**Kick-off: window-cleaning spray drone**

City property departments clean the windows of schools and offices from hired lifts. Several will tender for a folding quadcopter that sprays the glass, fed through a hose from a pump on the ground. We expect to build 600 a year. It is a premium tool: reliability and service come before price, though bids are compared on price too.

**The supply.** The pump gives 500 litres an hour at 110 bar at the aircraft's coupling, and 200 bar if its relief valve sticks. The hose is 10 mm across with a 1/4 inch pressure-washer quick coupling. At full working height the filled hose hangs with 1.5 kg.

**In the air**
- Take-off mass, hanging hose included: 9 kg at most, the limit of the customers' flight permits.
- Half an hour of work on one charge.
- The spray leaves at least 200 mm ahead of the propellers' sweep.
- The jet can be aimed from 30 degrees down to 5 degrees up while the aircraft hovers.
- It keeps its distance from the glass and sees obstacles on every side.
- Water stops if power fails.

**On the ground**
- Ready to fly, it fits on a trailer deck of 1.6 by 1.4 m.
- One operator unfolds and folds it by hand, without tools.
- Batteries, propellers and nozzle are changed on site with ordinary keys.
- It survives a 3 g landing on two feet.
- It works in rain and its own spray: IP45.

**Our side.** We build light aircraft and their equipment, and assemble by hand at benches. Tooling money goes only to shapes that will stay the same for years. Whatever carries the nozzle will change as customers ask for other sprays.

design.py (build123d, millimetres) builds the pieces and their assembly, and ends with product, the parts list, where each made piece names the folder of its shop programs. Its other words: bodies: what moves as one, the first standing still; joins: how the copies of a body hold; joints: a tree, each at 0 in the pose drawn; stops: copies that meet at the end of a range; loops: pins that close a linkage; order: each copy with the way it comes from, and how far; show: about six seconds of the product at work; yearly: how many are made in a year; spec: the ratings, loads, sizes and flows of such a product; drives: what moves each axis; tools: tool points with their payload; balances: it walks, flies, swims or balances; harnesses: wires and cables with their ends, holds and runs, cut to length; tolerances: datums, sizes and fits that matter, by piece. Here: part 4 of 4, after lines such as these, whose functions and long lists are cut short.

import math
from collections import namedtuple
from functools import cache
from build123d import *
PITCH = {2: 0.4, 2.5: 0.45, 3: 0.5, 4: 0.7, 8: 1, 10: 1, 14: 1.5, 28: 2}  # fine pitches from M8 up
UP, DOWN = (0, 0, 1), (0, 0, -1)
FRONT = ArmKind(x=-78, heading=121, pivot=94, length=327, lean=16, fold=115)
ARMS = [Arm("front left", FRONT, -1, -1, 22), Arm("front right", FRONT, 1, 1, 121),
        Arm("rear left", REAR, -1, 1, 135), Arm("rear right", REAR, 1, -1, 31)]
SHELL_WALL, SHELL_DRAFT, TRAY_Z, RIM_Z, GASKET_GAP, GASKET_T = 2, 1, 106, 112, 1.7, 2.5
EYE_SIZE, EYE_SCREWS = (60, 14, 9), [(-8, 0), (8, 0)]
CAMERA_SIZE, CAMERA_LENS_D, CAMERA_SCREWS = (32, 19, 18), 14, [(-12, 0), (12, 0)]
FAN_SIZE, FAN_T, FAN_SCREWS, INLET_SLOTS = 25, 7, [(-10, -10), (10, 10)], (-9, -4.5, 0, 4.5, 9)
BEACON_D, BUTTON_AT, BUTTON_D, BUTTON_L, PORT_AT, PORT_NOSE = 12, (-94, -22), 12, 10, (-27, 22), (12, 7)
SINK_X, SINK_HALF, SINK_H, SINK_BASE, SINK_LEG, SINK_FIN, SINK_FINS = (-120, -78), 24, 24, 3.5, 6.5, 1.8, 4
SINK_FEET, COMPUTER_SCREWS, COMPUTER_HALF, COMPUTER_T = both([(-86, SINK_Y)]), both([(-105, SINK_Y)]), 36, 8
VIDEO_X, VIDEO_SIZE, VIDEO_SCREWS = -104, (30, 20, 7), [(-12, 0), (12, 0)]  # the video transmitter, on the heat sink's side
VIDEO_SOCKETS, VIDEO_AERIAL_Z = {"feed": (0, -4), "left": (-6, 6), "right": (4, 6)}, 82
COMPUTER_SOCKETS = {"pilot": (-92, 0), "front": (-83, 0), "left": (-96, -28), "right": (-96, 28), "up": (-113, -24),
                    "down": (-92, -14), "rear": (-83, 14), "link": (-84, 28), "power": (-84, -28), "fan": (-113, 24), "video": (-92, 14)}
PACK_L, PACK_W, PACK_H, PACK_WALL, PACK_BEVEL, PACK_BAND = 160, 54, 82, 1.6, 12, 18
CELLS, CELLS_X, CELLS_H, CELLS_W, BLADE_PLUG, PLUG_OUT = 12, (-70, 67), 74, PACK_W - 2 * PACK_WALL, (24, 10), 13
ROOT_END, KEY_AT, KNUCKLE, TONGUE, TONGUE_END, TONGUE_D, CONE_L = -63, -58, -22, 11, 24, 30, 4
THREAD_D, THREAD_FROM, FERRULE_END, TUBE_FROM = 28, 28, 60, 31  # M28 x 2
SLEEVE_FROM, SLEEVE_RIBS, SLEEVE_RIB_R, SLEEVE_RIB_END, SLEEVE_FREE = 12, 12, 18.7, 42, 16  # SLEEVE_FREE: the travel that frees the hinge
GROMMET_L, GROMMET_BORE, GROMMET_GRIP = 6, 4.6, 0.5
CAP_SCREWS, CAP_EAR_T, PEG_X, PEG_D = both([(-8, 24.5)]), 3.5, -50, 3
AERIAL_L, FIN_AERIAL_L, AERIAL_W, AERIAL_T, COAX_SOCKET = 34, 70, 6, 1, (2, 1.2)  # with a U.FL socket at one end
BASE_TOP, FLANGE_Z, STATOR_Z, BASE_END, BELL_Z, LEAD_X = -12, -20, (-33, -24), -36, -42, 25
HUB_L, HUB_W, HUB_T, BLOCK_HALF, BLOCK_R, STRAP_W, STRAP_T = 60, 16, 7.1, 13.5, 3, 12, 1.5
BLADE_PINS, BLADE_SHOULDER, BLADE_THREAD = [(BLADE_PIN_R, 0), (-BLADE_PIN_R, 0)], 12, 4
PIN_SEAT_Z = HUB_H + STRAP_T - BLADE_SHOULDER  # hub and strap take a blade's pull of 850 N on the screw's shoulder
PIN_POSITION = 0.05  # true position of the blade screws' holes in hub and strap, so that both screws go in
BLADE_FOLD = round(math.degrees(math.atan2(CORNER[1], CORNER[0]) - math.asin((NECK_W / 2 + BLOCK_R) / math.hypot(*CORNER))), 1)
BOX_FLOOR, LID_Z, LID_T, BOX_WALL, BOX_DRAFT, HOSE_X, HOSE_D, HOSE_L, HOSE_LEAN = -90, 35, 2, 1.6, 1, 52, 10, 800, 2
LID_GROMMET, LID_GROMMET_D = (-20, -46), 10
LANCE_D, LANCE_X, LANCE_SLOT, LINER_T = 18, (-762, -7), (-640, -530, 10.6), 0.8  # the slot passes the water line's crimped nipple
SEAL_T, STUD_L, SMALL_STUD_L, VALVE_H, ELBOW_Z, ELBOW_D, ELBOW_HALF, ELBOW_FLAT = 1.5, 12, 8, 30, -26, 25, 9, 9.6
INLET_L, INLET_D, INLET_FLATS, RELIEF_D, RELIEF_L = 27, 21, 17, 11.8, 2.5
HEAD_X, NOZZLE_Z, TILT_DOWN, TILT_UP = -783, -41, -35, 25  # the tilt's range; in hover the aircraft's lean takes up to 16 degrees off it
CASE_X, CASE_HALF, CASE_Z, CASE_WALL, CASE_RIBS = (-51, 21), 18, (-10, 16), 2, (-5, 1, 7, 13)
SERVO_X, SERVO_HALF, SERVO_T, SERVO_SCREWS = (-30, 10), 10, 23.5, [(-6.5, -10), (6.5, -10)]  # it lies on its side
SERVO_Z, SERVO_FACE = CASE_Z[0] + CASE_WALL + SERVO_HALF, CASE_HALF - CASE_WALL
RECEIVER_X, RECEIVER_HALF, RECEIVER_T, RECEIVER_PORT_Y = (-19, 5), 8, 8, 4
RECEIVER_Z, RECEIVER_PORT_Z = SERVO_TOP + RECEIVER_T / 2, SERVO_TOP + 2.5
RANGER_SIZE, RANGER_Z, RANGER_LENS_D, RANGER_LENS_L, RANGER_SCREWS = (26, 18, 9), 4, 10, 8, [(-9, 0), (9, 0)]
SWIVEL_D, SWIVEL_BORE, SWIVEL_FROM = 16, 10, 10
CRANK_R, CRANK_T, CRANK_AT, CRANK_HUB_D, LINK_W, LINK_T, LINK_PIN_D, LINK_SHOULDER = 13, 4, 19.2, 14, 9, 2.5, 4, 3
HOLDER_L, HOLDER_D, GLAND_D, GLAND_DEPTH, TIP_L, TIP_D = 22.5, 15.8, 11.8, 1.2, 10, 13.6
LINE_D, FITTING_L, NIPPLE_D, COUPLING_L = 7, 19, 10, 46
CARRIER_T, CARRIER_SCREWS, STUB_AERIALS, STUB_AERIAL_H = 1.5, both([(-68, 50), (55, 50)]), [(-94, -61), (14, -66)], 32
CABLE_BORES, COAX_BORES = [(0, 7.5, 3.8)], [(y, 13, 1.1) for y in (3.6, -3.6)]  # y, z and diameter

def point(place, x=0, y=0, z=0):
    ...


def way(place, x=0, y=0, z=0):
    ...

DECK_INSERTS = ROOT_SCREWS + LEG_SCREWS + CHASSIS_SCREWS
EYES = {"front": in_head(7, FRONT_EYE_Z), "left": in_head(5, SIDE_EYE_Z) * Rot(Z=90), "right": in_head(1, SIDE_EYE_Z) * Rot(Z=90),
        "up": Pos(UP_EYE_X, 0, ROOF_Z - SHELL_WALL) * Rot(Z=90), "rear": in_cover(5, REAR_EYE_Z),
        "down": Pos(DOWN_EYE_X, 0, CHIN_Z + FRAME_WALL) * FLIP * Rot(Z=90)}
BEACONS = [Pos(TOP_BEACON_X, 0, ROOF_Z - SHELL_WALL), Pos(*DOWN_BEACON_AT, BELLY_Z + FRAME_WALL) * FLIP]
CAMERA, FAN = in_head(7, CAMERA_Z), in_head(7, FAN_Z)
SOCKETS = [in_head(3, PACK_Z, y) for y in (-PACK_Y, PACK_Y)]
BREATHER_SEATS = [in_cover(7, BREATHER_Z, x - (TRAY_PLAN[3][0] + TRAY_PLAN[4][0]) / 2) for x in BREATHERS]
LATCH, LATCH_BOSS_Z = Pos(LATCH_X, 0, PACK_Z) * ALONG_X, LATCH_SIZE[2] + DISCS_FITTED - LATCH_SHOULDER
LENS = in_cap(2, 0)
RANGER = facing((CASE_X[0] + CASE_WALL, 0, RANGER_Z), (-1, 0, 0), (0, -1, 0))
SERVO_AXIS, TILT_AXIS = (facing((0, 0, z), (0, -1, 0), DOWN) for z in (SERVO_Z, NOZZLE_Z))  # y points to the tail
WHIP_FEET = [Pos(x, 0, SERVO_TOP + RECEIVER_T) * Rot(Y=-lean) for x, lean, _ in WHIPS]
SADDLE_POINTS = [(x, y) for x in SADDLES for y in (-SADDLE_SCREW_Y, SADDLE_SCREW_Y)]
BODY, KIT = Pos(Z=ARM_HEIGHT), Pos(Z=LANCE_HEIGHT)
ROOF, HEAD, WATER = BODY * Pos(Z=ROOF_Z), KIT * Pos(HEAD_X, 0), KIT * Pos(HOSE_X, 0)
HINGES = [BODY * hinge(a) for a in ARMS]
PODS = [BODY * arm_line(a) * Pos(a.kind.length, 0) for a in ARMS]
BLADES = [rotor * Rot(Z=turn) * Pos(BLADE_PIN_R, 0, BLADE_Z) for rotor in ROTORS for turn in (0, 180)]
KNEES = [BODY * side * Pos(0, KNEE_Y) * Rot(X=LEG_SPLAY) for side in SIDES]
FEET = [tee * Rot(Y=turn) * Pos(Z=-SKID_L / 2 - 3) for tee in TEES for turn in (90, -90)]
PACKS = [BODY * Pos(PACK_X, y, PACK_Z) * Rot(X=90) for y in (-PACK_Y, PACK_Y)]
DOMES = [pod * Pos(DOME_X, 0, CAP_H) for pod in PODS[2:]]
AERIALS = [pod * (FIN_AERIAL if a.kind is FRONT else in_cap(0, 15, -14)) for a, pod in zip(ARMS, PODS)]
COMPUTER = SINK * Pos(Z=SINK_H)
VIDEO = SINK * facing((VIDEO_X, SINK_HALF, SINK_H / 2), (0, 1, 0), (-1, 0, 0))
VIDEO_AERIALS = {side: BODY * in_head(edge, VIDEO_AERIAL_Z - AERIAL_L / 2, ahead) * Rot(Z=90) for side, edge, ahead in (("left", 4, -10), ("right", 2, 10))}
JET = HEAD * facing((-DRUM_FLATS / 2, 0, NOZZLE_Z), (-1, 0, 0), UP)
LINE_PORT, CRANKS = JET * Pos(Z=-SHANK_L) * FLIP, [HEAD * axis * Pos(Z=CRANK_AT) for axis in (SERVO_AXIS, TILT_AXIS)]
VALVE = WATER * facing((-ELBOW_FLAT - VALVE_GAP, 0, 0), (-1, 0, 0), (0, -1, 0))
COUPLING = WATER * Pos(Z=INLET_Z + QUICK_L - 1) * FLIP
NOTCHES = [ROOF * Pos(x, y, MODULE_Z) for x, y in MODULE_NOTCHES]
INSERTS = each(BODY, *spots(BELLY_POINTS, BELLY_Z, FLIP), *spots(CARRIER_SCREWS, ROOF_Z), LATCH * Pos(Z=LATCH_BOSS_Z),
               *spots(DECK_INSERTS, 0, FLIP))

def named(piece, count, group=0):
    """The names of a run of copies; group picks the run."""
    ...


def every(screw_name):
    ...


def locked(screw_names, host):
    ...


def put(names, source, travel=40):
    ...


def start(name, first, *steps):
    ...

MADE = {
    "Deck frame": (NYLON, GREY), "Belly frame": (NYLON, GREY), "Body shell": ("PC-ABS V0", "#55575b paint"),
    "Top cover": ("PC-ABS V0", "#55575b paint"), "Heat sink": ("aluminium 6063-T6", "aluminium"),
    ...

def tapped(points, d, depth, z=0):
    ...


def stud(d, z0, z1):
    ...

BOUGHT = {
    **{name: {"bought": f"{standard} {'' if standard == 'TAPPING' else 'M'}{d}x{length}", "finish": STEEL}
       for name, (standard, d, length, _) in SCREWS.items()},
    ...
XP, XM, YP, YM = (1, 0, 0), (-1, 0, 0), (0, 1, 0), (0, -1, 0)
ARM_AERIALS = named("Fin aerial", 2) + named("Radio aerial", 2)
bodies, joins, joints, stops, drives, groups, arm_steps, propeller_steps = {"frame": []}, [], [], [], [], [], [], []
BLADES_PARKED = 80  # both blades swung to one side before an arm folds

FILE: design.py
for k, arm in enumerate(ARMS):
    n, at, pod, front = k + 1, HINGES[k], PODS[k], arm.kind is FRONT
    root, tube, cap = (f"{'Front' if front else 'Rear'} {piece}-{k % 2 + 1}" for piece in ("root", "tube", "cap"))
    blades = named("Blade CCW" if arm.spin > 0 else "Blade CW", 2, k // 2)
    outer, inner, pins, bushes = (named(piece, 2, k) for piece in ("Bearing outer ring", "Bearing inner ring", "Hinge pin", "Hinge bush"))
    washers, waves, blade_screws = named("Blade washer", 4, k), named("Wave washer", 2, k), named("Blade screw", 2, k)
    ferrule, sleeve, base, bell, shaft, hub = (f"{piece}-{n}" for piece in ("Ferrule", "Lock sleeve", "Motor base", "Bell", "Motor shaft", "Propeller hub"))
    gnss = [] if front else [f"GNSS aerial-{k - 1}", f"Dome-{k - 1}", *named("GNSS screw", 2, k - 2)]
    limb, lock, fold, rotor = (f"{arm.name} {word}" for word in ("arm", "lock", "fold", "rotor"))
    out, back = way(at, z=1), way(at, z=-1)

    bodies[limb] = [ferrule, tube, cap, base, ARM_AERIALS[k], *bushes, *outer, *gnss, *named("Clamp screw", 4, k), *named("Motor screw", 4, k),
                    *named("Controller screw", 2, k), *named("Cap screw", 2, k),
                    *[f"{piece}-{n}" for piece in ("Tube grommet", "Motor mount", "Tube clamp", "Speed controller", "Thermal pad",
                                                   "Lead bush", "Lamp lens", "Stator", "Tube dowel", "Pod gasket", "Bearing spring")]]
    bodies[lock] = [sleeve]
    bodies[rotor] = [bell, shaft, hub, *inner, *washers, *waves, *blade_screws, *named("Hub screw", 2, k),
                     *[f"{piece}-{n}" for piece in ("Flux ring", "Magnet ring", "Bearing spacer", "Shaft cap", "Shaft screw", "Hub strap")]]
    joins += [[f"Root grommet-{n}", root, "press"], [f"Lead bush-{n}", base, "press"],
              [f"Tube grommet-{n}", tube, "press"], [tube, ferrule, "glue"], [tube, f"Tube clamp-{n}", "clamp"],
              [f"Tube dowel-{n}", ferrule, "press"], [f"Pod gasket-{n}", f"Motor mount-{n}", "glue"],
              *[[pin, root, "press"] for pin in pins], *[[bush, ferrule, "press"] for bush in bushes],
              [outer[1], base, "press"], [f"Stator-{n}", base, "glue"], [shaft, bell, "press"],
              [f"Flux ring-{n}", bell, "glue"], [f"Magnet ring-{n}", f"Flux ring-{n}", "glue"],
              [f"Thermal pad-{n}", f"Motor mount-{n}", "glue"], [f"Lamp lens-{n}", cap, "glue"], [ARM_AERIALS[k], cap, "glue"],
              *([] if front else [[gnss[1], gnss[0], "glue"]])]
    joins += locked([f"Shaft screw-{n}"], shaft) + locked(named("Hub screw", 2, k), bell) + locked(blade_screws, hub)
    joins += locked(named("Motor screw", 4, k), base)
    joins += locked(named("Clamp screw", 4, k) + named("Controller screw", 2, k), f"Motor mount-{n}")

    # The parked blades trail on the side away from the fold.
    trail = math.degrees(math.atan2(-way(at, x=1)[1], -way(at, x=1)[0]))
    undone = 360 * SLEEVE_FREE / PITCH[THREAD_D]
    parked = {rotor: round((trail - 90 - arm.blade_angle) % 360), f"{arm.name} blade 1": BLADES_PARKED, f"{arm.name} blade 2": -BLADES_PARKED}
    if not front:
        parked[f"{ARMS[k - 2].name} rotor"] = (45 * arm.side - ARMS[k - 2].blade_angle) % 180  # turned out of the way
    joints += [{"name": fold, "type": "hinge", "on": "frame", "moves": limb, "at": point(at), "axis": way(at, y=1),
                "range": [0, arm.kind.fold], "after": {lock: undone, **parked}, "holds_by": [sleeve, root]},
               {"name": lock, "type": "screw", "on": limb, "moves": lock, "at": point(at), "axis": out, "pitch": PITCH[THREAD_D],
                "range": [0, 360 * (FERRULE_END - TONGUE_END) / PITCH[THREAD_D]], "comes_out": True},  # off its thread, onto the tube
               {"name": rotor, "type": "hinge", "on": limb, "moves": rotor, "at": point(pod, z=BASE_END), "axis": UP}]
    stops += [{"joint": fold, "at": angle, "between": [ferrule, root]} for angle in (0, arm.kind.fold)]
    stops += [{"joint": lock, "at": 0, "between": [sleeve, root]}]
    for b, name in enumerate(blades):
        joint = f"{arm.name} blade {b + 1}"
        bodies[joint] = [name]
        joints += [{"name": joint, "type": "hinge", "on": rotor, "moves": joint, "at": point(BLADES[2 * k + b]), "axis": UP,
                    "range": [-BLADE_FOLD, BLADE_FOLD], "holds_by": [washers[2 * b + 1], name]}]
        stops += [{"joint": joint, "at": angle, "between": [name, hub]} for angle in (-BLADE_FOLD, BLADE_FOLD)]
    # 110 rpm/V gives 0.087 N m/A: 0.8 N m at 9 A, 1.4 N m at 16 A; 4,600 rpm at most
    drives += [{"joint": rotor, "by": [f"Stator-{n}", f"Magnet ring-{n}"], "rated": 0.8, "peak": 1.4, "speed": 27600, "brake": False}]

    groups += [
        start(f"rotor {n}", bell, put(shaft, DOWN), put(f"Flux ring-{n}", UP), put(f"Magnet ring-{n}", UP)),
        start(f"motor {n}", base, put([outer[1], inner[1]], DOWN), put(f"Bearing spacer-{n}", UP), put(f"Bearing spring-{n}", UP),
              put([outer[0], inner[0]], UP), put(f"Stator-{n}", DOWN), put(f"@rotor {n}", DOWN), put(f"Shaft cap-{n}", UP),
              put(f"Shaft screw-{n}", UP)),
        start(f"cap {n}", cap, put(f"Lamp lens-{n}", way(pod * LENS, y=-1)), put(ARM_AERIALS[k], DOWN, 100),
              *([] if front else [put(gnss[0], UP), put(gnss[2:], DOWN, 50), put(gnss[1], UP, 50)])),
        # The harness is threaded through the bare tube; its grommets close round it, and the pod is finished before the arm is fitted
        start(f"arm {n}", ferrule, put(f"Tube dowel-{n}", way(at, x=-1)), put(bushes[0], way(at, y=1)), put(bushes[1], way(at, y=-1)),
              put(root, back, 60), put(pins[0], way(at, y=1)), put(pins[1], way(at, y=-1)), put(sleeve, out, 60), put(tube, out),
              put(f"Root grommet-{n}", back), put(f"Tube grommet-{n}", out), put(f"Motor mount-{n}", DOWN), put(f"Tube clamp-{n}", UP),
              put(named("Clamp screw", 4, k), UP), put(f"@motor {n}", DOWN), put(named("Motor screw", 4, k), UP),
              put(f"Lead bush-{n}", UP), put(f"Thermal pad-{n}", UP), put(f"Speed controller-{n}", UP),
              put(named("Controller screw", 2, k), UP), put(f"Pod gasket-{n}", UP), put(f"@cap {n}", UP), put(named("Cap screw", 2, k), UP, 15)),
        start(f"propeller {n}", hub, put(washers[::2], DOWN), put(blades, DOWN), put(washers[1::2], DOWN), put(waves, DOWN),
              put(f"Hub strap-{n}", DOWN), put(blade_screws, DOWN))]
    arm_steps += [put(f"@arm {n}", DOWN, 140), put(f"Root cap-{n}", DOWN), put(named("Root screw", 2, k), DOWN)]
    propeller_steps += [put(f"@propeller {n}", DOWN), put(named("Hub screw", 2, k), DOWN)]

bodies["latch"] = ["Battery latch-1"]
joints += [{"name": "battery latch", "type": "hinge", "on": "frame", "moves": "latch", "at": point(BODY * LATCH), "axis": XP,
            "range": [0, 90], "holds_by": ["Latch spring-1", "Battery latch-1"]}]
stops += [{"joint": "battery latch", "at": angle, "between": ["Battery latch-1", "Body shell-1"]} for angle in (0, 90)]
leg_steps = []
for k, side in enumerate(("left", "right")):
    n, shells, feet, pack = k + 1, [f"Battery {half}-{k + 1}" for half in ("shell", "cover")], named("Foot", 2, k), f"{side} battery"
    cells, electronics = f"Cell stack-{n}", f"Pack electronics-{n}"
    bodies[pack] = [*shells, cells, electronics]
    joints += [{"name": pack, "type": "slide", "on": "frame", "moves": pack, "at": point(PACKS[k]), "axis": XP,
                "range": [0, PACK_L + 2 * PLUG_OUT], "comes_out": True, "after": {"battery latch": 90}}]
    stops += [{"joint": pack, "at": 0, "between": [electronics, f"Battery socket-{n}"]}]
    joins += [[*shells, "glue"], [cells, shells[0], "glue"], [electronics, cells, "solder"], [electronics, shells[0], "glue"],
              [f"Battery socket-{n}", "Power board-1", "solder"], [f"Socket gasket-{n}", f"Battery socket-{n}", "glue"],
              [f"Strut plug-{n}", f"Strut-{n}", "glue"], [f"Strut-{n}", f"Tee-{n}", "glue"],
              [f"Skid-{n}", f"Tee-{n}", "glue"], *[[foot, f"Skid-{n}", "glue"] for foot in feet]]
    groups += [start(f"{side} cells", cells, put(electronics, XM)),
               start(pack, shells[0], put(f"@{side} cells", YP), put(shells[1], YP)),
               start(f"{side} leg", f"Tee-{n}", put(f"Skid-{n}", XP, 200), put(f"Strut-{n}", way(KNEES[k], z=1)),
                     put(f"Strut plug-{n}", way(KNEES[k], z=1)),
                     *[put(foot, way(at, z=-1)) for foot, at in zip(feet, FEET[2 * k:])])]
    leg_steps += [put(f"@{side} leg", way(KNEES[k], z=-1)), put(f"Leg bolt-{n}", XM, 50), put(f"Leg nut-{n}", XP, 15)]

MODULES = {name: f"Vision module-{k + 1}" for k, name in enumerate(EYES)}
bodies["servo crank"] = ["Servo output-1", "Tilt crank-1", "Crank screw-1", "Link screw-1"]
bodies["tilt link"] = ["Tilt link-1"]
bodies["nozzle"] = ["Nozzle block-1", "Tilt crank-2", "Crank screw-2", "Link screw-2", "Nozzle holder-1", "Nozzle seal-1", "Nozzle-1",
                    "Small seal-1", "Line fitting-1"]
# The parallelogram turns the nozzle as far as the servo; the jet's line crosses the pivot, so the recoil doesn't load the servo
joints += [{"name": "nozzle tilt", "type": "hinge", "on": "frame", "moves": "servo crank", "at": point(HEAD * SERVO_AXIS, z=SERVO_FACE),
            "axis": YP, "range": [TILT_DOWN, TILT_UP]},
           {"name": "tilt link", "type": "hinge", "on": "servo crank", "moves": "tilt link", "at": point(CRANKS[0], 0, CRANK_R, CRANK_T), "axis": YP},
           {"name": "nozzle pivot", "type": "hinge", "on": "frame", "moves": "nozzle", "at": point(HEAD * TILT_AXIS, z=SWIVEL_FROM), "axis": YP}]
loops = [{"between": ["tilt link", "nozzle"], "at": point(CRANKS[1], 0, CRANK_R, CRANK_T), "axis": YP}]
drives += [{"joint": "nozzle tilt", "by": ["Servo case-1", "Servo output-1"], "rated": 0.8, "peak": 2.5, "speed": 300, "brake": False}]
INSERT_HOSTS = ["Belly frame-1"] * 4 + ["Top cover-1"] * 4 + ["Body shell-1"] + ["Deck frame-1"] * len(DECK_INSERTS)
# The knurled inserts are set with heat, and the whips snap on by their coaxial plugs
joins += [*[[name, host, "press"] for name, host in zip(named("Insert", len(INSERTS)), INSERT_HOSTS)],
          *[[name, "Top cover-1", "glue"] for name in ("Breather-1", "Breather-2", "Beacon-1", "Power button-1", "Accessory port-1", "Cover gasket-1")],
          ["Beacon-2", "Belly frame-1", "glue"], *[[name, "Belly bracket-1", "press"] for name in named("Clinch nut", 4)],
          *[[name, "Roof carrier-1", "press"] for name in named("Standoff", 6)], ["Accessory plug-1", "Washer board-1", "solder"],
          *[["Lance-1", name, "clamp"] for name in (*named("Lance saddle", 2), "Head housing-1")],
          ["Lid grommet-1", "Box lid-1", "snap"], *[[name, "Head housing-1", "press"] for name in named("Swivel bush", 2)],
          ["Receiver-1", "Servo case-1", "glue"], ["Long whip-1", "Receiver-1", "press"], ["Short whip-1", "Receiver-1", "press"],
          ["Nozzle holder-1", "Nozzle block-1", "glue"], ["Hose coupling-1", "Inlet-1", "snap"], ["Slot liner-1", "Lance-1", "glue"],
          ["Strainer-1", "Inlet-1", "press"],
          ["Head gasket-1", "Head housing-1", "glue"], ["Head grommet-1", "Head housing-1", "snap"], ["Ranger gasket-1", "Wall ranger-1", "glue"],
          *[[name, "Head lid-1", "press"] for name in named("Whip seal", 2)], ["Port gasket-1", "Accessory plug-1", "glue"],
          *[[name, "Controller gasket-1", "glue"] for name in ("Roof carrier-1", "Cable grommet-1", "Coax grommet-1")],
          *[[name, "Body shell-1", "glue"] for name in named("Radio aerial", 2, 1)],
          *[[gasket, module, "glue"] for gasket, module in zip(named("Vision gasket", 6), MODULES.values())],
          ["Camera gasket-1", "Pilot camera-1", "glue"], ["Inlet mesh-1", "Fan-1", "glue"],
          *[[name, "Belly frame-1", "glue"] for name in named("Outlet mesh", 2)], *[[name, "Flight board-1", "snap"] for name in named("Damper", 4)]]
# Machine screws without threadlocker are bought with a dry locking patch, which spares the plastics
joins += locked([*every("Elbow screw"), "Valve-1"], "Elbow-1") + locked(["Line nipple-1"], "Valve-1")
for n, shaft in enumerate(("Servo output-1", "Nozzle block-1"), 1):
    joins += locked([f"Crank screw-{n}"], shaft) + locked([f"Link screw-{n}"], f"Tilt crank-{n}")
for k, jaw in enumerate(named("Lance saddle", 2)):
    joins += locked(named("Saddle screw", 2, k) + named("Lance screw", 2, k), jaw)
for name, post in zip(every("Saddle screw")[len(SADDLE_POINTS):], named("Box post", 3)):
    joins += locked([name], post)


def behind(name, place, back=6):
    """A unit that is lowered into the shell and then pushed against its wall."""
    return {"put": [name], "path": [[back * v for v in way(place, z=-1)], [0, 0, 120]]}


groups += [
    *[start(f"{side} eye", MODULES[side], put(f"Vision gasket-{k + 1}", way(eye, z=1))) for k, (side, eye) in enumerate(EYES.items())],
    start("camera", "Pilot camera-1", put("Camera gasket-1", way(CAMERA, z=1))), start("fan", "Fan-1", put("Inlet mesh-1", way(FAN, z=1))),

    start("power unit", "Power board-1", *[put(named(piece, 2), way(SOCKETS[0], z=1)) for piece in ("Battery socket", "Socket gasket")]),
    start("flight unit", "Flight board-1", put(named("Damper", 4), DOWN), put(named("Damper sleeve", 4), UP)),
    start("belly", "Belly frame-1", put(named("Insert", 4), DOWN), put(["Beacon-2", *named("Outlet mesh", 2)], UP),
          put("@down eye", UP), put(named("Vision screw", 2, 5), DOWN)),
    start("cover", "Top cover-1", put(named("Insert", 4, 1), UP), put("@up eye", DOWN), put(["Beacon-1", "Accessory port-1"], DOWN),
          {"put": ["@rear eye"], "path": [[5 * v for v in way(EYES["rear"], z=-1)], [0, 0, -40]]},
          put(named("Vision screw", 2, 3), UP), put(named("Vision screw", 2, 4), way(EYES["rear"], z=1)),
          put(named("Breather", 2), way(BREATHER_SEATS[0], z=1)), put("Power button-1", UP), put("Cover gasket-1", DOWN)),
    start("cooler", "Heat sink-1", put("Video transmitter-1", YP), put(every("Video screw"), YP)),
    start("bracket", "Belly bracket-1", put(named("Clinch nut", 4), UP)),
    start("nozzle", "Nozzle block-1", put("Nozzle holder-1", XM), put("Nozzle seal-1", XM), put("Nozzle-1", XM)),
    {"group": "servo", "steps": [{"put": ["Servo case-1", "Servo output-1"]}, put("Servo seal-1", YM)]},
    start("ranger", "Wall ranger-1", put("Ranger gasket-1", XM)),
    start("head", "Head housing-1", put("Swivel bush-1", YP), put("Swivel bush-2", YM), put("Head grommet-1", XP),
          behind("@ranger", RANGER, 17), put(every("Ranger screw"), XM), behind("@servo", SERVO_AXIS, 7.5), put(every("Servo screw"), YM),
          put("Receiver-1", UP), put("@nozzle", YP), put(named("Tilt crank", 2), YM), put(every("Crank screw"), YM),
          put("Tilt link-1", YM), put(named("Link screw", 2), YM), put("Head gasket-1", UP)),
    start("head lid", "Head lid-1", *[put(seal, way(foot, z=1)) for seal, foot in zip(named("Whip seal", 2), WHIP_FEET)]),
    # The water line comes crimped and tested. Its nipple goes in at the slot, down the lance and into the valve; its swivel end goes on last
    start("kit", "Box lid-1", put("Lid grommet-1", UP), put([*named("Lance saddle", 2), *named("Box post", 3)], DOWN),
          put(every("Saddle screw"), UP), put("@water train", DOWN), put(every("Elbow screw"), UP), put("Lance-1", DOWN),
          put(named("Lance cap", 2), DOWN), put(every("Lance screw"), DOWN), put("@head", XM), put("Pinch screw-1", DOWN, 15),
          {"put": ["Line nipple-1"], "path": [[sum(LANCE_SLOT[:2]) / 2, 0, 0], [0, 0, -30]]},
          put("Small seal-1", XP, 15), put("Line fitting-1", XP, 15), put("Slot liner-1", DOWN)),
    start("washer unit", "Washer board-1", put("Accessory plug-1", DOWN), put("Port gasket-1", DOWN)),
    start("carrier", "Roof carrier-1", put(named("Standoff", 6), DOWN), put(named("Stub aerial", 2), UP), put(every("Stub screw"), DOWN),
          put("Controller gasket-1", UP), put("@washer unit", UP), put(every("Standoff screw"), UP), put(["Cable grommet-1", "Coax grommet-1"], UP))]
order = [
    start("water train", "Elbow-1", put("Large seal-1", DOWN), put("Inlet-1", DOWN), put("Valve-1", XM)),
    *groups, {"put": ["Deck frame-1"]}, put(named("Insert", len(INSERTS))[-len(DECK_INSERTS):], DOWN),
    put("Body shell-1", UP), put(every("Shell screw"), DOWN), put("Insert-9", XP),
    *[behind(name, place, 3) for name, place in zip(named("Radio aerial", 2, 1), VIDEO_AERIALS.values())],
    behind("@fan", FAN, 3), behind("@camera", CAMERA), put(every("Fan screw") + every("Camera screw"), way(FAN, z=1)),
    *[step for k, name in enumerate(("front", "left", "right"))
      for step in (behind(f"@{name} eye", EYES[name]), put(named("Vision screw", 2, k), way(EYES[name], z=1)))],
    {"put": ["@cooler"], "path": [[0, 0, 8], [10, 0, 0], [0, 0, 120]]}, put(every("Sink screw"), DOWN),
    {"put": ["Vision computer-1"], "path": [[10, 0, 0], [0, 0, 120]]}, put(every("Computer screw"), UP, 80),
    behind("@power unit", SOCKETS[0], 1), put(every("Socket screw"), way(SOCKETS[0], z=1), 15),
    put("@flight unit", UP), put(every("Flight screw"), UP),
    put("Radio board-1", DOWN), put(every("Radio screw"), DOWN),
    *arm_steps, put(named("Leg socket", 2), DOWN), put(every("Leg screw"), DOWN),
    put("@belly", DOWN, 60), put(every("Chassis screw"), DOWN), put("@cover", UP), put(every("Cover screw"), UP),
    put("Battery latch-1", XP), put("Latch spring-1", XP), put("Latch screw-1", XP), *leg_steps,
    put("@bracket", DOWN), put(every("Bracket screw"), DOWN), put("@kit", DOWN), put(every("Lid screw"), DOWN),
    put("@carrier", UP), put(named("Carrier screw", 4), UP), put("Controller cap-1", UP), put(every("Module screw"), UP),
    put("@head lid", UP), put(every("Head screw"), UP),
    put("Long whip-1", way(WHIP_FEET[0], z=1)), put("Short whip-1", way(WHIP_FEET[1], z=1)),
    put("Belly box-1", DOWN, 160), put(every("Box screw"), DOWN), *propeller_steps, put("Strainer-1", DOWN, 70), put("Hose coupling-1", DOWN, 70)]
# In use the batteries go in last, past the opened latch
order[order.index(put("Battery latch-1", XP)):0] = [put(f"@{side} battery", XP, 190) for side in ("left", "right")]


# Rails
#   45.6 V, 23 A in hover at 9 kg, 64 A at the peak: two 12-cell packs, joined on the power board; a 20 A fuse for each arm
#   24 V, 4 A: power board to the accessory port and the washer board; off until the washer board grounds the port's detect contact
#   12 V, 1.6 A: power board to the vision computer, which feeds seven cameras, the video transmitter and the fan with 5 V
#   5 V, 0.9 A: power board to the flight board, and through a fuse each to the radio board and both beacons
#   7.4 V, 1.2 A: washer board to the nozzle head's receiver, which feeds the servo and the wall ranger
# Drivers and inputs
#   On and off: a pack's blades are dead until the power button grounds its wake contact. It then pre-charges the bus, takes current back
#     only from a bus within 0.5 V of its own, and reports cells, charge and heat to the flight board by SDA and SCL
#   Rotors: the speed controller in each pod (9 A lasting, 16 A at the peak; it reads the back-EMF and brakes electrically), by the arm harness and phase leads
#   Valve: low-side switch on the washer board, by the kit cable; it shuts without current
#   Tilt servo (potentiometer inside) and wall ranger: the receiver, by their leads
#   Kit data: flight board to washer board through the accessory port, and on to the receiver by the kit cable's bus wire
#   Beacons: low-side switch on the flight board; aerials: radio board, video transmitter and washer board, by coax
#   Stop: by radio in flight, which also shuts the valve; on the ground the power button opens both packs' switches.
#     Without a throttle signal each speed controller stops its motor
def plug(board, ref, **more):
    return {"board": board, "ref": ref, **more}


def terminal(on, by, place, at, out, row=(0, 1, 0)):
    return {"on": on, "by": by, "at": point(place, *at), "out": way(place, *out), "row": way(place, *row)}


def aerial_socket(on, place, toward):
    return {**terminal(on, "U.FL", place, (0, 0, -AERIAL_T - COAX_SOCKET[1]), DOWN), "exit": way(place, toward)}


def hold(place, at, along, **by):
    return {**by, "at": point(place, *at), "along": way(place, *along)}


def via(place, *points):
    return [point(place, *at) for at in points]


def lead(name, after, first, second, route, wires=(), cable=None, cover=None):
    """A harness of one run, pin for pin. route: lengths, points and holds in turn; wires: (net, size and colour, amps)."""
    holds = {f"hold {k}": step for k, step in enumerate(route) if isinstance(step, dict)}
    run = ["a", *[f"hold {k}" if isinstance(step, dict) else step for k, step in enumerate(route)], "b"]
    return {"name": name, "after": after, "ends": {"a": first, "b": second}, "holds": holds,
            "runs": [{"via": run, "cover": cover} if cover else run],
            "wires": [[net, f"a.{pin}", f"b.{pin}", size, amps] for pin, (net, size, amps) in enumerate(wires, 1)],
            "cables": [{**cable, "from": "a", "to": "b"}] if cable else []}


def signals(*nets):
    return [(net, f"AWG28 {colour} silicone", 0.01) for net, colour in zip(nets, "white yellow green blue orange violet grey brown".split())]


def supply(net, amps, gauge=28):
    return [(net, f"AWG{gauge} {'black' if net == 'GND' else 'blue' if net == 'BEACON' else 'red'} silicone", amps)]


POWER, FLIGHT, RADIO, WASHER = (f"{name} board-1" for name in ("Power", "Flight", "Radio", "Washer"))
COAX, CAMERA_CABLE = {"kind": "coax", "d": 1.13, "amps": 0.03}, {"kind": "micro-coax camera cable", "d": 1.5, "amps": 0.2}
HOSE = COUPLING * Pos(Z=COUPLING_L) * Rot(Y=-HOSE_LEAN)
harnesses = []

for k, arm in enumerate(ARMS):
    n, s, pod, esc, front = k + 1, arm.side, PODS[k], f"Speed controller-{k + 1}", arm.kind is FRONT
    ends = {"power": plug(POWER, f"J{3 + k}"), "signal": plug(POWER, f"J{7 + k}", keyed="its branch reaches only its own socket"),
            "radio": plug(RADIO, f"J{3 + k}", exit=XM if front else XP), "bridge": plug(esc, "J1", out=way(pod, -0.5, 0, 1)),
            "input": plug(esc, "J2", fitted_in_place=True),
            "aerial": aerial_socket(ARM_AERIALS[k], AERIALS[k], -1 if front else 1)}
    holds = {"root": hold(HINGES[k], (0, 0, ROOT_END + 2 + GROMMET_L / 2), UP, by=f"Root grommet-{n}"),
             "tip": hold(pod, (PEG_X + 3 + GROMMET_L / 2, 0, 0), XP, by=f"Tube grommet-{n}"), "pod": hold(pod, (-34, 0, 0), XP)}
    runs = [["root", arm.kind.length + 22, *via(HINGES[k], (0, 0, 0), (0, 0, FERRULE_END)), "tip", 10, "pod"], ["pod", 20, "bridge"],
            ["pod", 42, *via(pod, (-23, -3, 9), (-15, -9, 13)), "input"],
            ["pod", 75 if front else 70, *via(pod, (-22, 2, 14), *([(-8, -6, 20), (2, 0, 8)] if front else [(-12, 0, 24), (-13, 12, 18)])), "aerial"]]
    cables = [{**COAX, "from": "radio", "to": "aerial"}]
    if front:
        holds["fork"] = hold(BODY, (-77, 18 * s, 0), (1, 0.15 * s, 0))
        runs += [["power", 25, "fork", 25, "root"], ["signal", 55, *via(BODY, (-62, 36 * s, 6)), "fork"],
                 ["radio", 54, *via(BODY, (-52, 20 * s, -10)), "fork"]]
    else:
        ends |= {"receiver": plug(RADIO, f"J{5 + k}", exit=XP),
                 "gnss": {**terminal(f"GNSS aerial-{k - 1}", "U.FL", DOMES[k - 2], (0, 0, -3), DOWN), "exit": way(pod, -1)}}
        holds |= {name: hold(BODY, (x, 11 * s, z), XP) for name, x, z in (("fork", -42, -14), ("middle", 3, -14), ("aft", 67, -12))}
        runs += [["power", 45, "fork", 45.5, "middle", 65, "aft", 41, "root"], ["signal", 68, *via(BODY, (-55, 26 * s, -3)), "fork"],
                 ["radio", 28, "middle"], ["receiver", 29, "aft"], ["pod", 65, *via(pod, (-20, 0, 12), (-4, -8, 24)), "gnss"]]
        cables += [{**COAX, "from": "receiver", "to": "gnss"}]
    harnesses += [
        {"name": f"{arm.name.capitalize()} arm", "after": f"{'Front' if front else 'Rear'} tube-{k % 2 + 1}",
         "ends": ends, "holds": holds, "runs": runs, "cables": cables,
         "wires": [[f"ARM{n}>VBAT", "power.2", "bridge.1", "AWG18 red silicone", 9], ["GND", "power.1", "bridge.2", "AWG18 black silicone", 9],
                   [f"THROTTLE{n}>THROTTLE", "signal.1", "input.1", "AWG28 white silicone", 0.01],
                   ["TELEMETRY", "signal.2", "input.2", "AWG28 yellow silicone", 0.01], ["GND", "signal.3", "input.3", "AWG28 black silicone", 0.01]]},
        lead(f"{arm.name.capitalize()} phases", esc, terminal(f"Stator-{n}", "lead", pod, (LEAD_X, 0, STATOR_Z[1] + 2), UP), plug(esc, "J3", out=DOWN),
             [17], [(phase, "AWG18 black silicone", 9) for phase in "UVW"])]


def computer(socket, by="JST SH 10"):
    return terminal("Vision computer-1", by, COMPUTER, (*COMPUTER_SOCKETS[socket], COMPUTER_T), UP)


def taped(on, at, along):
    return hold(BODY, at, along, by="tape", on=on)


# For each vision module: where its cable leaves it, and the cable's way from the computer
ON_TRAY = TRAY_Z + SHELL_WALL + 0.9
EYE_CABLES = {"front": (0, [70, *via(BODY, (-95, 0, 88))]), "left": (0, [29]), "right": (0, [29]), "up": (-20, [120, *via(BODY, (-85, -36, 95))]),
              "rear": (18, [95, *via(BODY, (-72, 18, 102)), taped("Body shell-1", (-28, 18, ON_TRAY), XP), 80,
                            taped("Body shell-1", (51, 18, ON_TRAY), XP), 105, *via(BODY, (76, 20, 112), (84, 42, 116), (90, 24, 122))]),
              "down": (0, [52, *via(BODY, (-85, -8, 66)), taped("Vision computer-1", (SINK_X[1] + 0.9, 0, 49), DOWN), 118,
                           *via(BODY, (-71, 0, 20), (-82, 0, -8), (-100, 0, 8))])}
harnesses += [lead(f"{side.capitalize()} vision", "Vision computer-1", computer(side),
                   terminal(MODULES[side], "lead", BODY * EYES[side], (x, 0, -EYE_SIZE[2]), DOWN), route, cable=CAMERA_CABLE)
              for side, (x, route) in EYE_CABLES.items()]
VIDEO_LEADS = {"left": [62, *via(BODY, (-80, 38, 40)), taped("Vision computer-1", (SINK_X[1] + 0.7, 10, 50), YM), 85, *via(BODY, (-74, -4, 50), (-72, -46, 52))],
               "right": [65, *via(BODY, (-88, 42, 36), (-72, 54, 46))]}
harnesses += [lead(f"{side.capitalize()} video aerial", "@cooler",
                   {**terminal("Video transmitter-1", "U.FL", VIDEO, (*VIDEO_SOCKETS[side], VIDEO_SIZE[2] + COAX_SOCKET[1]), UP), "exit": XP},
                   aerial_socket(name, VIDEO_AERIALS[side], -1), VIDEO_LEADS[side], cable=COAX)
              for side, name in zip(VIDEO_AERIALS, named("Radio aerial", 2, 1))]
STROBE, KIT_DATA = supply("STROBE_5V", 0.2) + supply("BEACON", 0.2), signals("KIT_TX", "KIT_RX")
COAX_HOLDS = [hold(NOTCHES[1], (0, y, z), XP, by="Coax grommet-1") for y, z, _ in COAX_BORES]
harnesses += [
    lead("Pilot camera", "Vision computer-1", computer("pilot"), terminal("Pilot camera-1", "lead", BODY * CAMERA, (0, 0, -CAMERA_SIZE[2]), DOWN),
         [28], cable=CAMERA_CABLE),
    lead("Fan", "Vision computer-1", computer("fan", "JST SH 2"), terminal("Fan-1", "lead", BODY * FAN, (-FAN_SIZE / 2, 5, -4), XM),
         [48, *via(BODY, (-125, 22, 54), (-119, 24, 63))], supply("+5V", 0.12) + supply("GND", 0.12)),
    lead("Vision power", "@power unit", plug(POWER, "J13"), computer("power", "JST PH 2"), [31], supply("+12V", 1.6, 24) + supply("GND", 1.6, 24)),
    lead("Video feed", "Video transmitter-1", computer("video"),
         terminal("Video transmitter-1", "JST SH 10", VIDEO, (*VIDEO_SOCKETS["feed"], VIDEO_SIZE[2]), UP, XP),
         [100, *via(BODY, (-109, 42, 48), (-103, 28, 72))], cable={**CAMERA_CABLE, "amps": 0.8}),
    lead("Power button", "@flight unit", plug(POWER, "J14"), terminal("Power button-1", "lead", ROOF, (*BUTTON_AT, -BUTTON_L), DOWN),
         [115, *via(BODY, (-92, -24, 100), (-68, -30, 120))], signals("WAKE") + supply("GND", 0.01)),
    lead("Vision link", "@flight unit", plug(FLIGHT, "J3"), computer("link", "JST SH 3"), [130, *via(BODY, (-66, 0, 118), (-80, 24, 85))],
         signals("VISION_TX", "VISION_RX") + supply("GND", 0.01), cover="twisted"),
    lead("Power link", "@flight unit", plug(POWER, "J11"), plug(FLIGHT, "J1"), [50],
         supply("+5V", 0.45) * 2 + signals(*[f"THROTTLE{k + 1}" for k in range(4)], "TELEMETRY", "VSENSE", "SDA", "SCL") + KIT_DATA
         + supply("GND", 0.45) * 2),
    lead("Radio link", "Radio board-1", plug(FLIGHT, "J2", keyed="pin for pin, so it works either way round"), plug(RADIO, "J1"),
         [149, *via(BODY, (88, 0, 108), (76, 0, 50), (72, 0, 20))],
         supply("RADIO_5V>+5V", 0.6) + signals("GNSS1_TX", "GNSS1_RX", "GNSS2_TX", "GNSS2_RX", "LINK_TX", "LINK_RX") + STROBE[1:] + supply("GND", 0.2) * 2),
    lead("Accessory port", "@flight unit", plug(POWER, "J12", keyed="it lies under the top cover, out of the kit cable's reach"),
         terminal("Accessory port-1", "lead", ROOF * Pos(*PORT_AT), (-10, 0, -6), XM), [105, *via(BODY, (-75, 24, 128), (-80, 10, 122))],
         supply("+24V", 2, 24) * 2 + supply("GND", 2, 24) * 2 + signals("DETECT", "KIT_TX", "KIT_RX")),
    lead("Top beacon", "@flight unit", plug(FLIGHT, "J4"), terminal("Beacon-1", "lead", BODY * BEACONS[0], (0, -9, -2.5), (0, -1, 0), XP),
         [80, *via(BODY, (96, -30, 122), (86, -40, 130))], STROBE),
    lead("Bottom beacon", "Radio board-1", plug(RADIO, "J2"), terminal("Beacon-2", "lead", BODY * BEACONS[1], (9, 0, -2.5), XP),
         [128, *via(BODY, (20, 0, -13), (-10, -3, -10), (-40, 3, -14))], STROBE),
    lead("Front stub aerial", "@washer unit", plug(WASHER, "J4", exit=XP),
         terminal("Stub aerial-1", "lead", ROOF * Pos(*STUB_AERIALS[0]), (6, 0, 8), (1, 0, 0.5)),
         [12.4, COAX_HOLDS[0], 148, *via(ROOF, (17, -42, 15), (-4, -58, 11), (-24, -62, 18), (-50, -62, 20), (-76, -62, 15))], cable=COAX),
    lead("Rear stub aerial", "@washer unit", plug(WASHER, "J3", exit=XP),
         terminal("Stub aerial-2", "lead", ROOF * Pos(*STUB_AERIALS[1]), (0, 6, 4), YP, XP),
         [11, COAX_HOLDS[1], 41, *via(ROOF, (14, -44, 7))], cable=COAX),
    {"name": "Kit cable", "after": "@carrier",
     "ends": {"roof": plug(WASHER, "J2", fitted_in_place=True),
              "valve": terminal("Valve-1", "lead", VALVE, (30, -13.5, VALVE_H / 2), YM, XP),
              "head": {**terminal("Receiver-1", "JST PH 3", HEAD, (RECEIVER_X[1], 0, RECEIVER_Z), XP), "fitted_in_place": True}},
     "holds": {"notch": hold(NOTCHES[0], (0, *CABLE_BORES[0][:2]), XP, by="Cable grommet-1"), "cheek": taped("Body shell-1", (-88, -61, 55), UP),
               "lid": hold(KIT, (*LID_GROMMET, LID_Z + LID_T / 2), UP, by="Lid grommet-1"), "fork": hold(KIT, (-10, -38, 8), (1, 0.6, -0.5)),
               "hip": taped("Belly frame-1", (-79, -62, -4), UP),
               "butt": hold(KIT, (LANCE_X[1] + 4, 0, 6.4), XP, tie="Line nipple-1"),
               "neck": hold(HEAD, (CASE_X[1] - CASE_WALL / 2, 0, 0), XP, by="Head grommet-1")},
     "runs": [["roof", 5, "notch"],
              {"via": ["notch", 138, *via(ROOF, (-70, -32, 10), (-80, -50, 7), (-81, -70, -4), (-85, -68, -30)), "cheek",
                       60.5, "hip", 104, *via(BODY, (-69, -58, -30), (-30, -48, -50)), "lid"], "cover": "sleeve"},
              ["lid", 33, "fork", 65, *via(KIT, (8, -32, -22)), "valve"],
              ["fork", 52, *via(KIT, (4, -14, 8)), "butt", 764, *via(KIT, (-250, 0, 5.5), (-500, 0, 5.5)), "neck", 23, "head"]],
     "wires": [["VALVE_24V", "roof.1", "valve.1", "AWG24 orange silicone", 0.42], ["VALVE", "roof.2", "valve.2", "AWG24 blue silicone", 0.42],
               ["+7V4", "roof.3", "head.1", "AWG24 red silicone", 1.2], ["GND", "roof.4", "head.2", "AWG24 black silicone", 1.2],
               ["HEAD_BUS", "roof.5", "head.3", "AWG28 white silicone", 0.01]]},
    *[lead(name, "Receiver-1", terminal("Receiver-1", f"JST SH {len(wires)}", HEAD, (RECEIVER_X[0], side * RECEIVER_PORT_Y, RECEIVER_PORT_Z), XM),
           unit_end, [31, *via(HEAD, (-35, side * RECEIVER_PORT_Y, 8))], wires)
      for name, side, unit_end, wires in (
          ("Servo", -1, terminal("Servo case-1", "lead", HEAD, (SERVO_X[0], -RECEIVER_PORT_Y, -4), XM),
           signals("PULSE") + supply("+7V4", 0.9) + supply("GND", 0.9)),
          ("Wall ranger", 1, terminal("Wall ranger-1", "lead", HEAD * RANGER, (-10, -5, -RANGER_SIZE[2]), DOWN),
           supply("+7V4", 0.07) + signals("TX", "RX") + supply("GND", 0.07)))],
    lead("Water line", "Line nipple-1", terminal("Line nipple-1", "fitting", VALVE, (0, 0, VALVE_H + FITTING_L), UP),
         terminal("Line fitting-1", "fitting", LINE_PORT, (0, 0, SEAL_T + FITTING_L), UP),
         [762, *via(KIT, (-100, 0, -3), (LANCE_SLOT[1], 0, -4), (LANCE_SLOT[0], 0, -19))],
         cable={"kind": "black aramid-braided PTFE hose 7x4", "d": LINE_D}),
    lead("Supply hose", "Belly box-1", terminal("Hose coupling-1", "fitting", COUPLING, (0, 0, COUPLING_L), UP),
         {"by": "open", "at": point(HOSE, z=HOSE_L - 0.1), "out": way(HOSE, z=-1)}, [HOSE_L],
         cable={"kind": "black aramid-braided PA hose 10x5", "d": HOSE_D})]


def flying(turns, tilt):
    return {"move": {**{f"{arm.name} rotor": arm.spin * 360 * turns for arm in ARMS}, "nozzle tilt": tilt}, "seconds": 1.5, "steady": True}


pieces = {name: {"folder": name.lower().replace(" ", "_"), "material": material, "finish": finish} for name, (material, finish) in MADE.items()}
pieces["Ferrule"]["threads"] = stud(THREAD_D, THREAD_FROM, FERRULE_END)
pieces["Lock sleeve"]["threads"] = tapped([(0, 0)], THREAD_D, FERRULE_END - TONGUE_END, TONGUE_END + 1)
pieces["Elbow"]["threads"] = tapped([(0, 0)], 14, STUD_L + 1, ELBOW_Z)
pieces["Inlet"]["threads"] = stud(14, INLET_L + RELIEF_L, INLET_L + STUD_L)
pieces["Nozzle"]["threads"] = stud(8, -8, 0)
pieces["Nozzle holder"]["threads"] = tapped([(0, 0)], 8, -10, HOLDER_L)

product = {
    "name": "Window-cleaning spray drone",
    "yearly": 600,
    "pieces": {**pieces, **BOUGHT},
    "bodies": bodies, "joins": joins, "joints": joints, "loops": loops, "stops": stops, "drives": drives, "harnesses": harnesses,
    "order": order, "balances": True,
    "tolerances": {piece: {"features": [{"at": [x, y, z], "position": PIN_POSITION} for x, y in BLADE_PINS for z in levels]}
                   for piece, levels in (("Propeller hub", [PIN_SEAT_Z / 2, (PIN_SEAT_Z + HUB_T) / 2]), ("Hub strap", [STRAP_T / 2]))},
    "tools": [{"on": "Hose coupling-1", "at": point(COUPLING, z=COUPLING_L), "payload_kg": 1.5},  # the filled hose
              {"on": "Nozzle-1", "at": point(JET, z=HOLDER_L + TIP_L), "payload_kg": 0}],
    "show": [flying(3, TILT_DOWN), flying(6, TILT_UP), flying(9, TILT_DOWN), flying(12, 0)],
    "spec": {
        "grams": 7500,
        "volts": 45.6, "watts": 1050, "run_hours": 0.5,
        "ip": 45,  # cover, windows, pods, roof module and nozzle head are sealed; chassis and belly box drain, and all boards are varnished
        "loads": [*[{"on": "Nozzle-1", "newtons": 42, "way": way(Rot(Y=tilt), 1)} for tilt in (0, TILT_DOWN)],  # twice the jet's recoil
                  {"on": "Hose coupling-1", "newtons": 30, "way": DOWN},
                  *[{"on": name, "newtons": 48, "way": UP} for name in named("Motor base", 4)],  # peak thrust
                  *[{"on": name, "newtons": 120, "way": UP} for name in ("Foot-1", "Foot-4")],  # a 3 g landing on the skids' ends
                  *[{"in": name, "bar": 200} for name in ("Inlet-1", "Elbow-1", "Nozzle holder-1", "Nozzle-1")]],
        "flows": [{"of": "water", "bar": 110, "in": point(COUPLING, z=COUPLING_L - 2), "out": point(VALVE, z=VALVE_H + FITTING_L - 2), "bore": 2.5},
                  {"of": "water", "bar": 110, "in": point(LINE_PORT, z=FITTING_L), "out": point(JET, z=HOLDER_L + TIP_L - 1.5), "bore": 1}],
    },
}
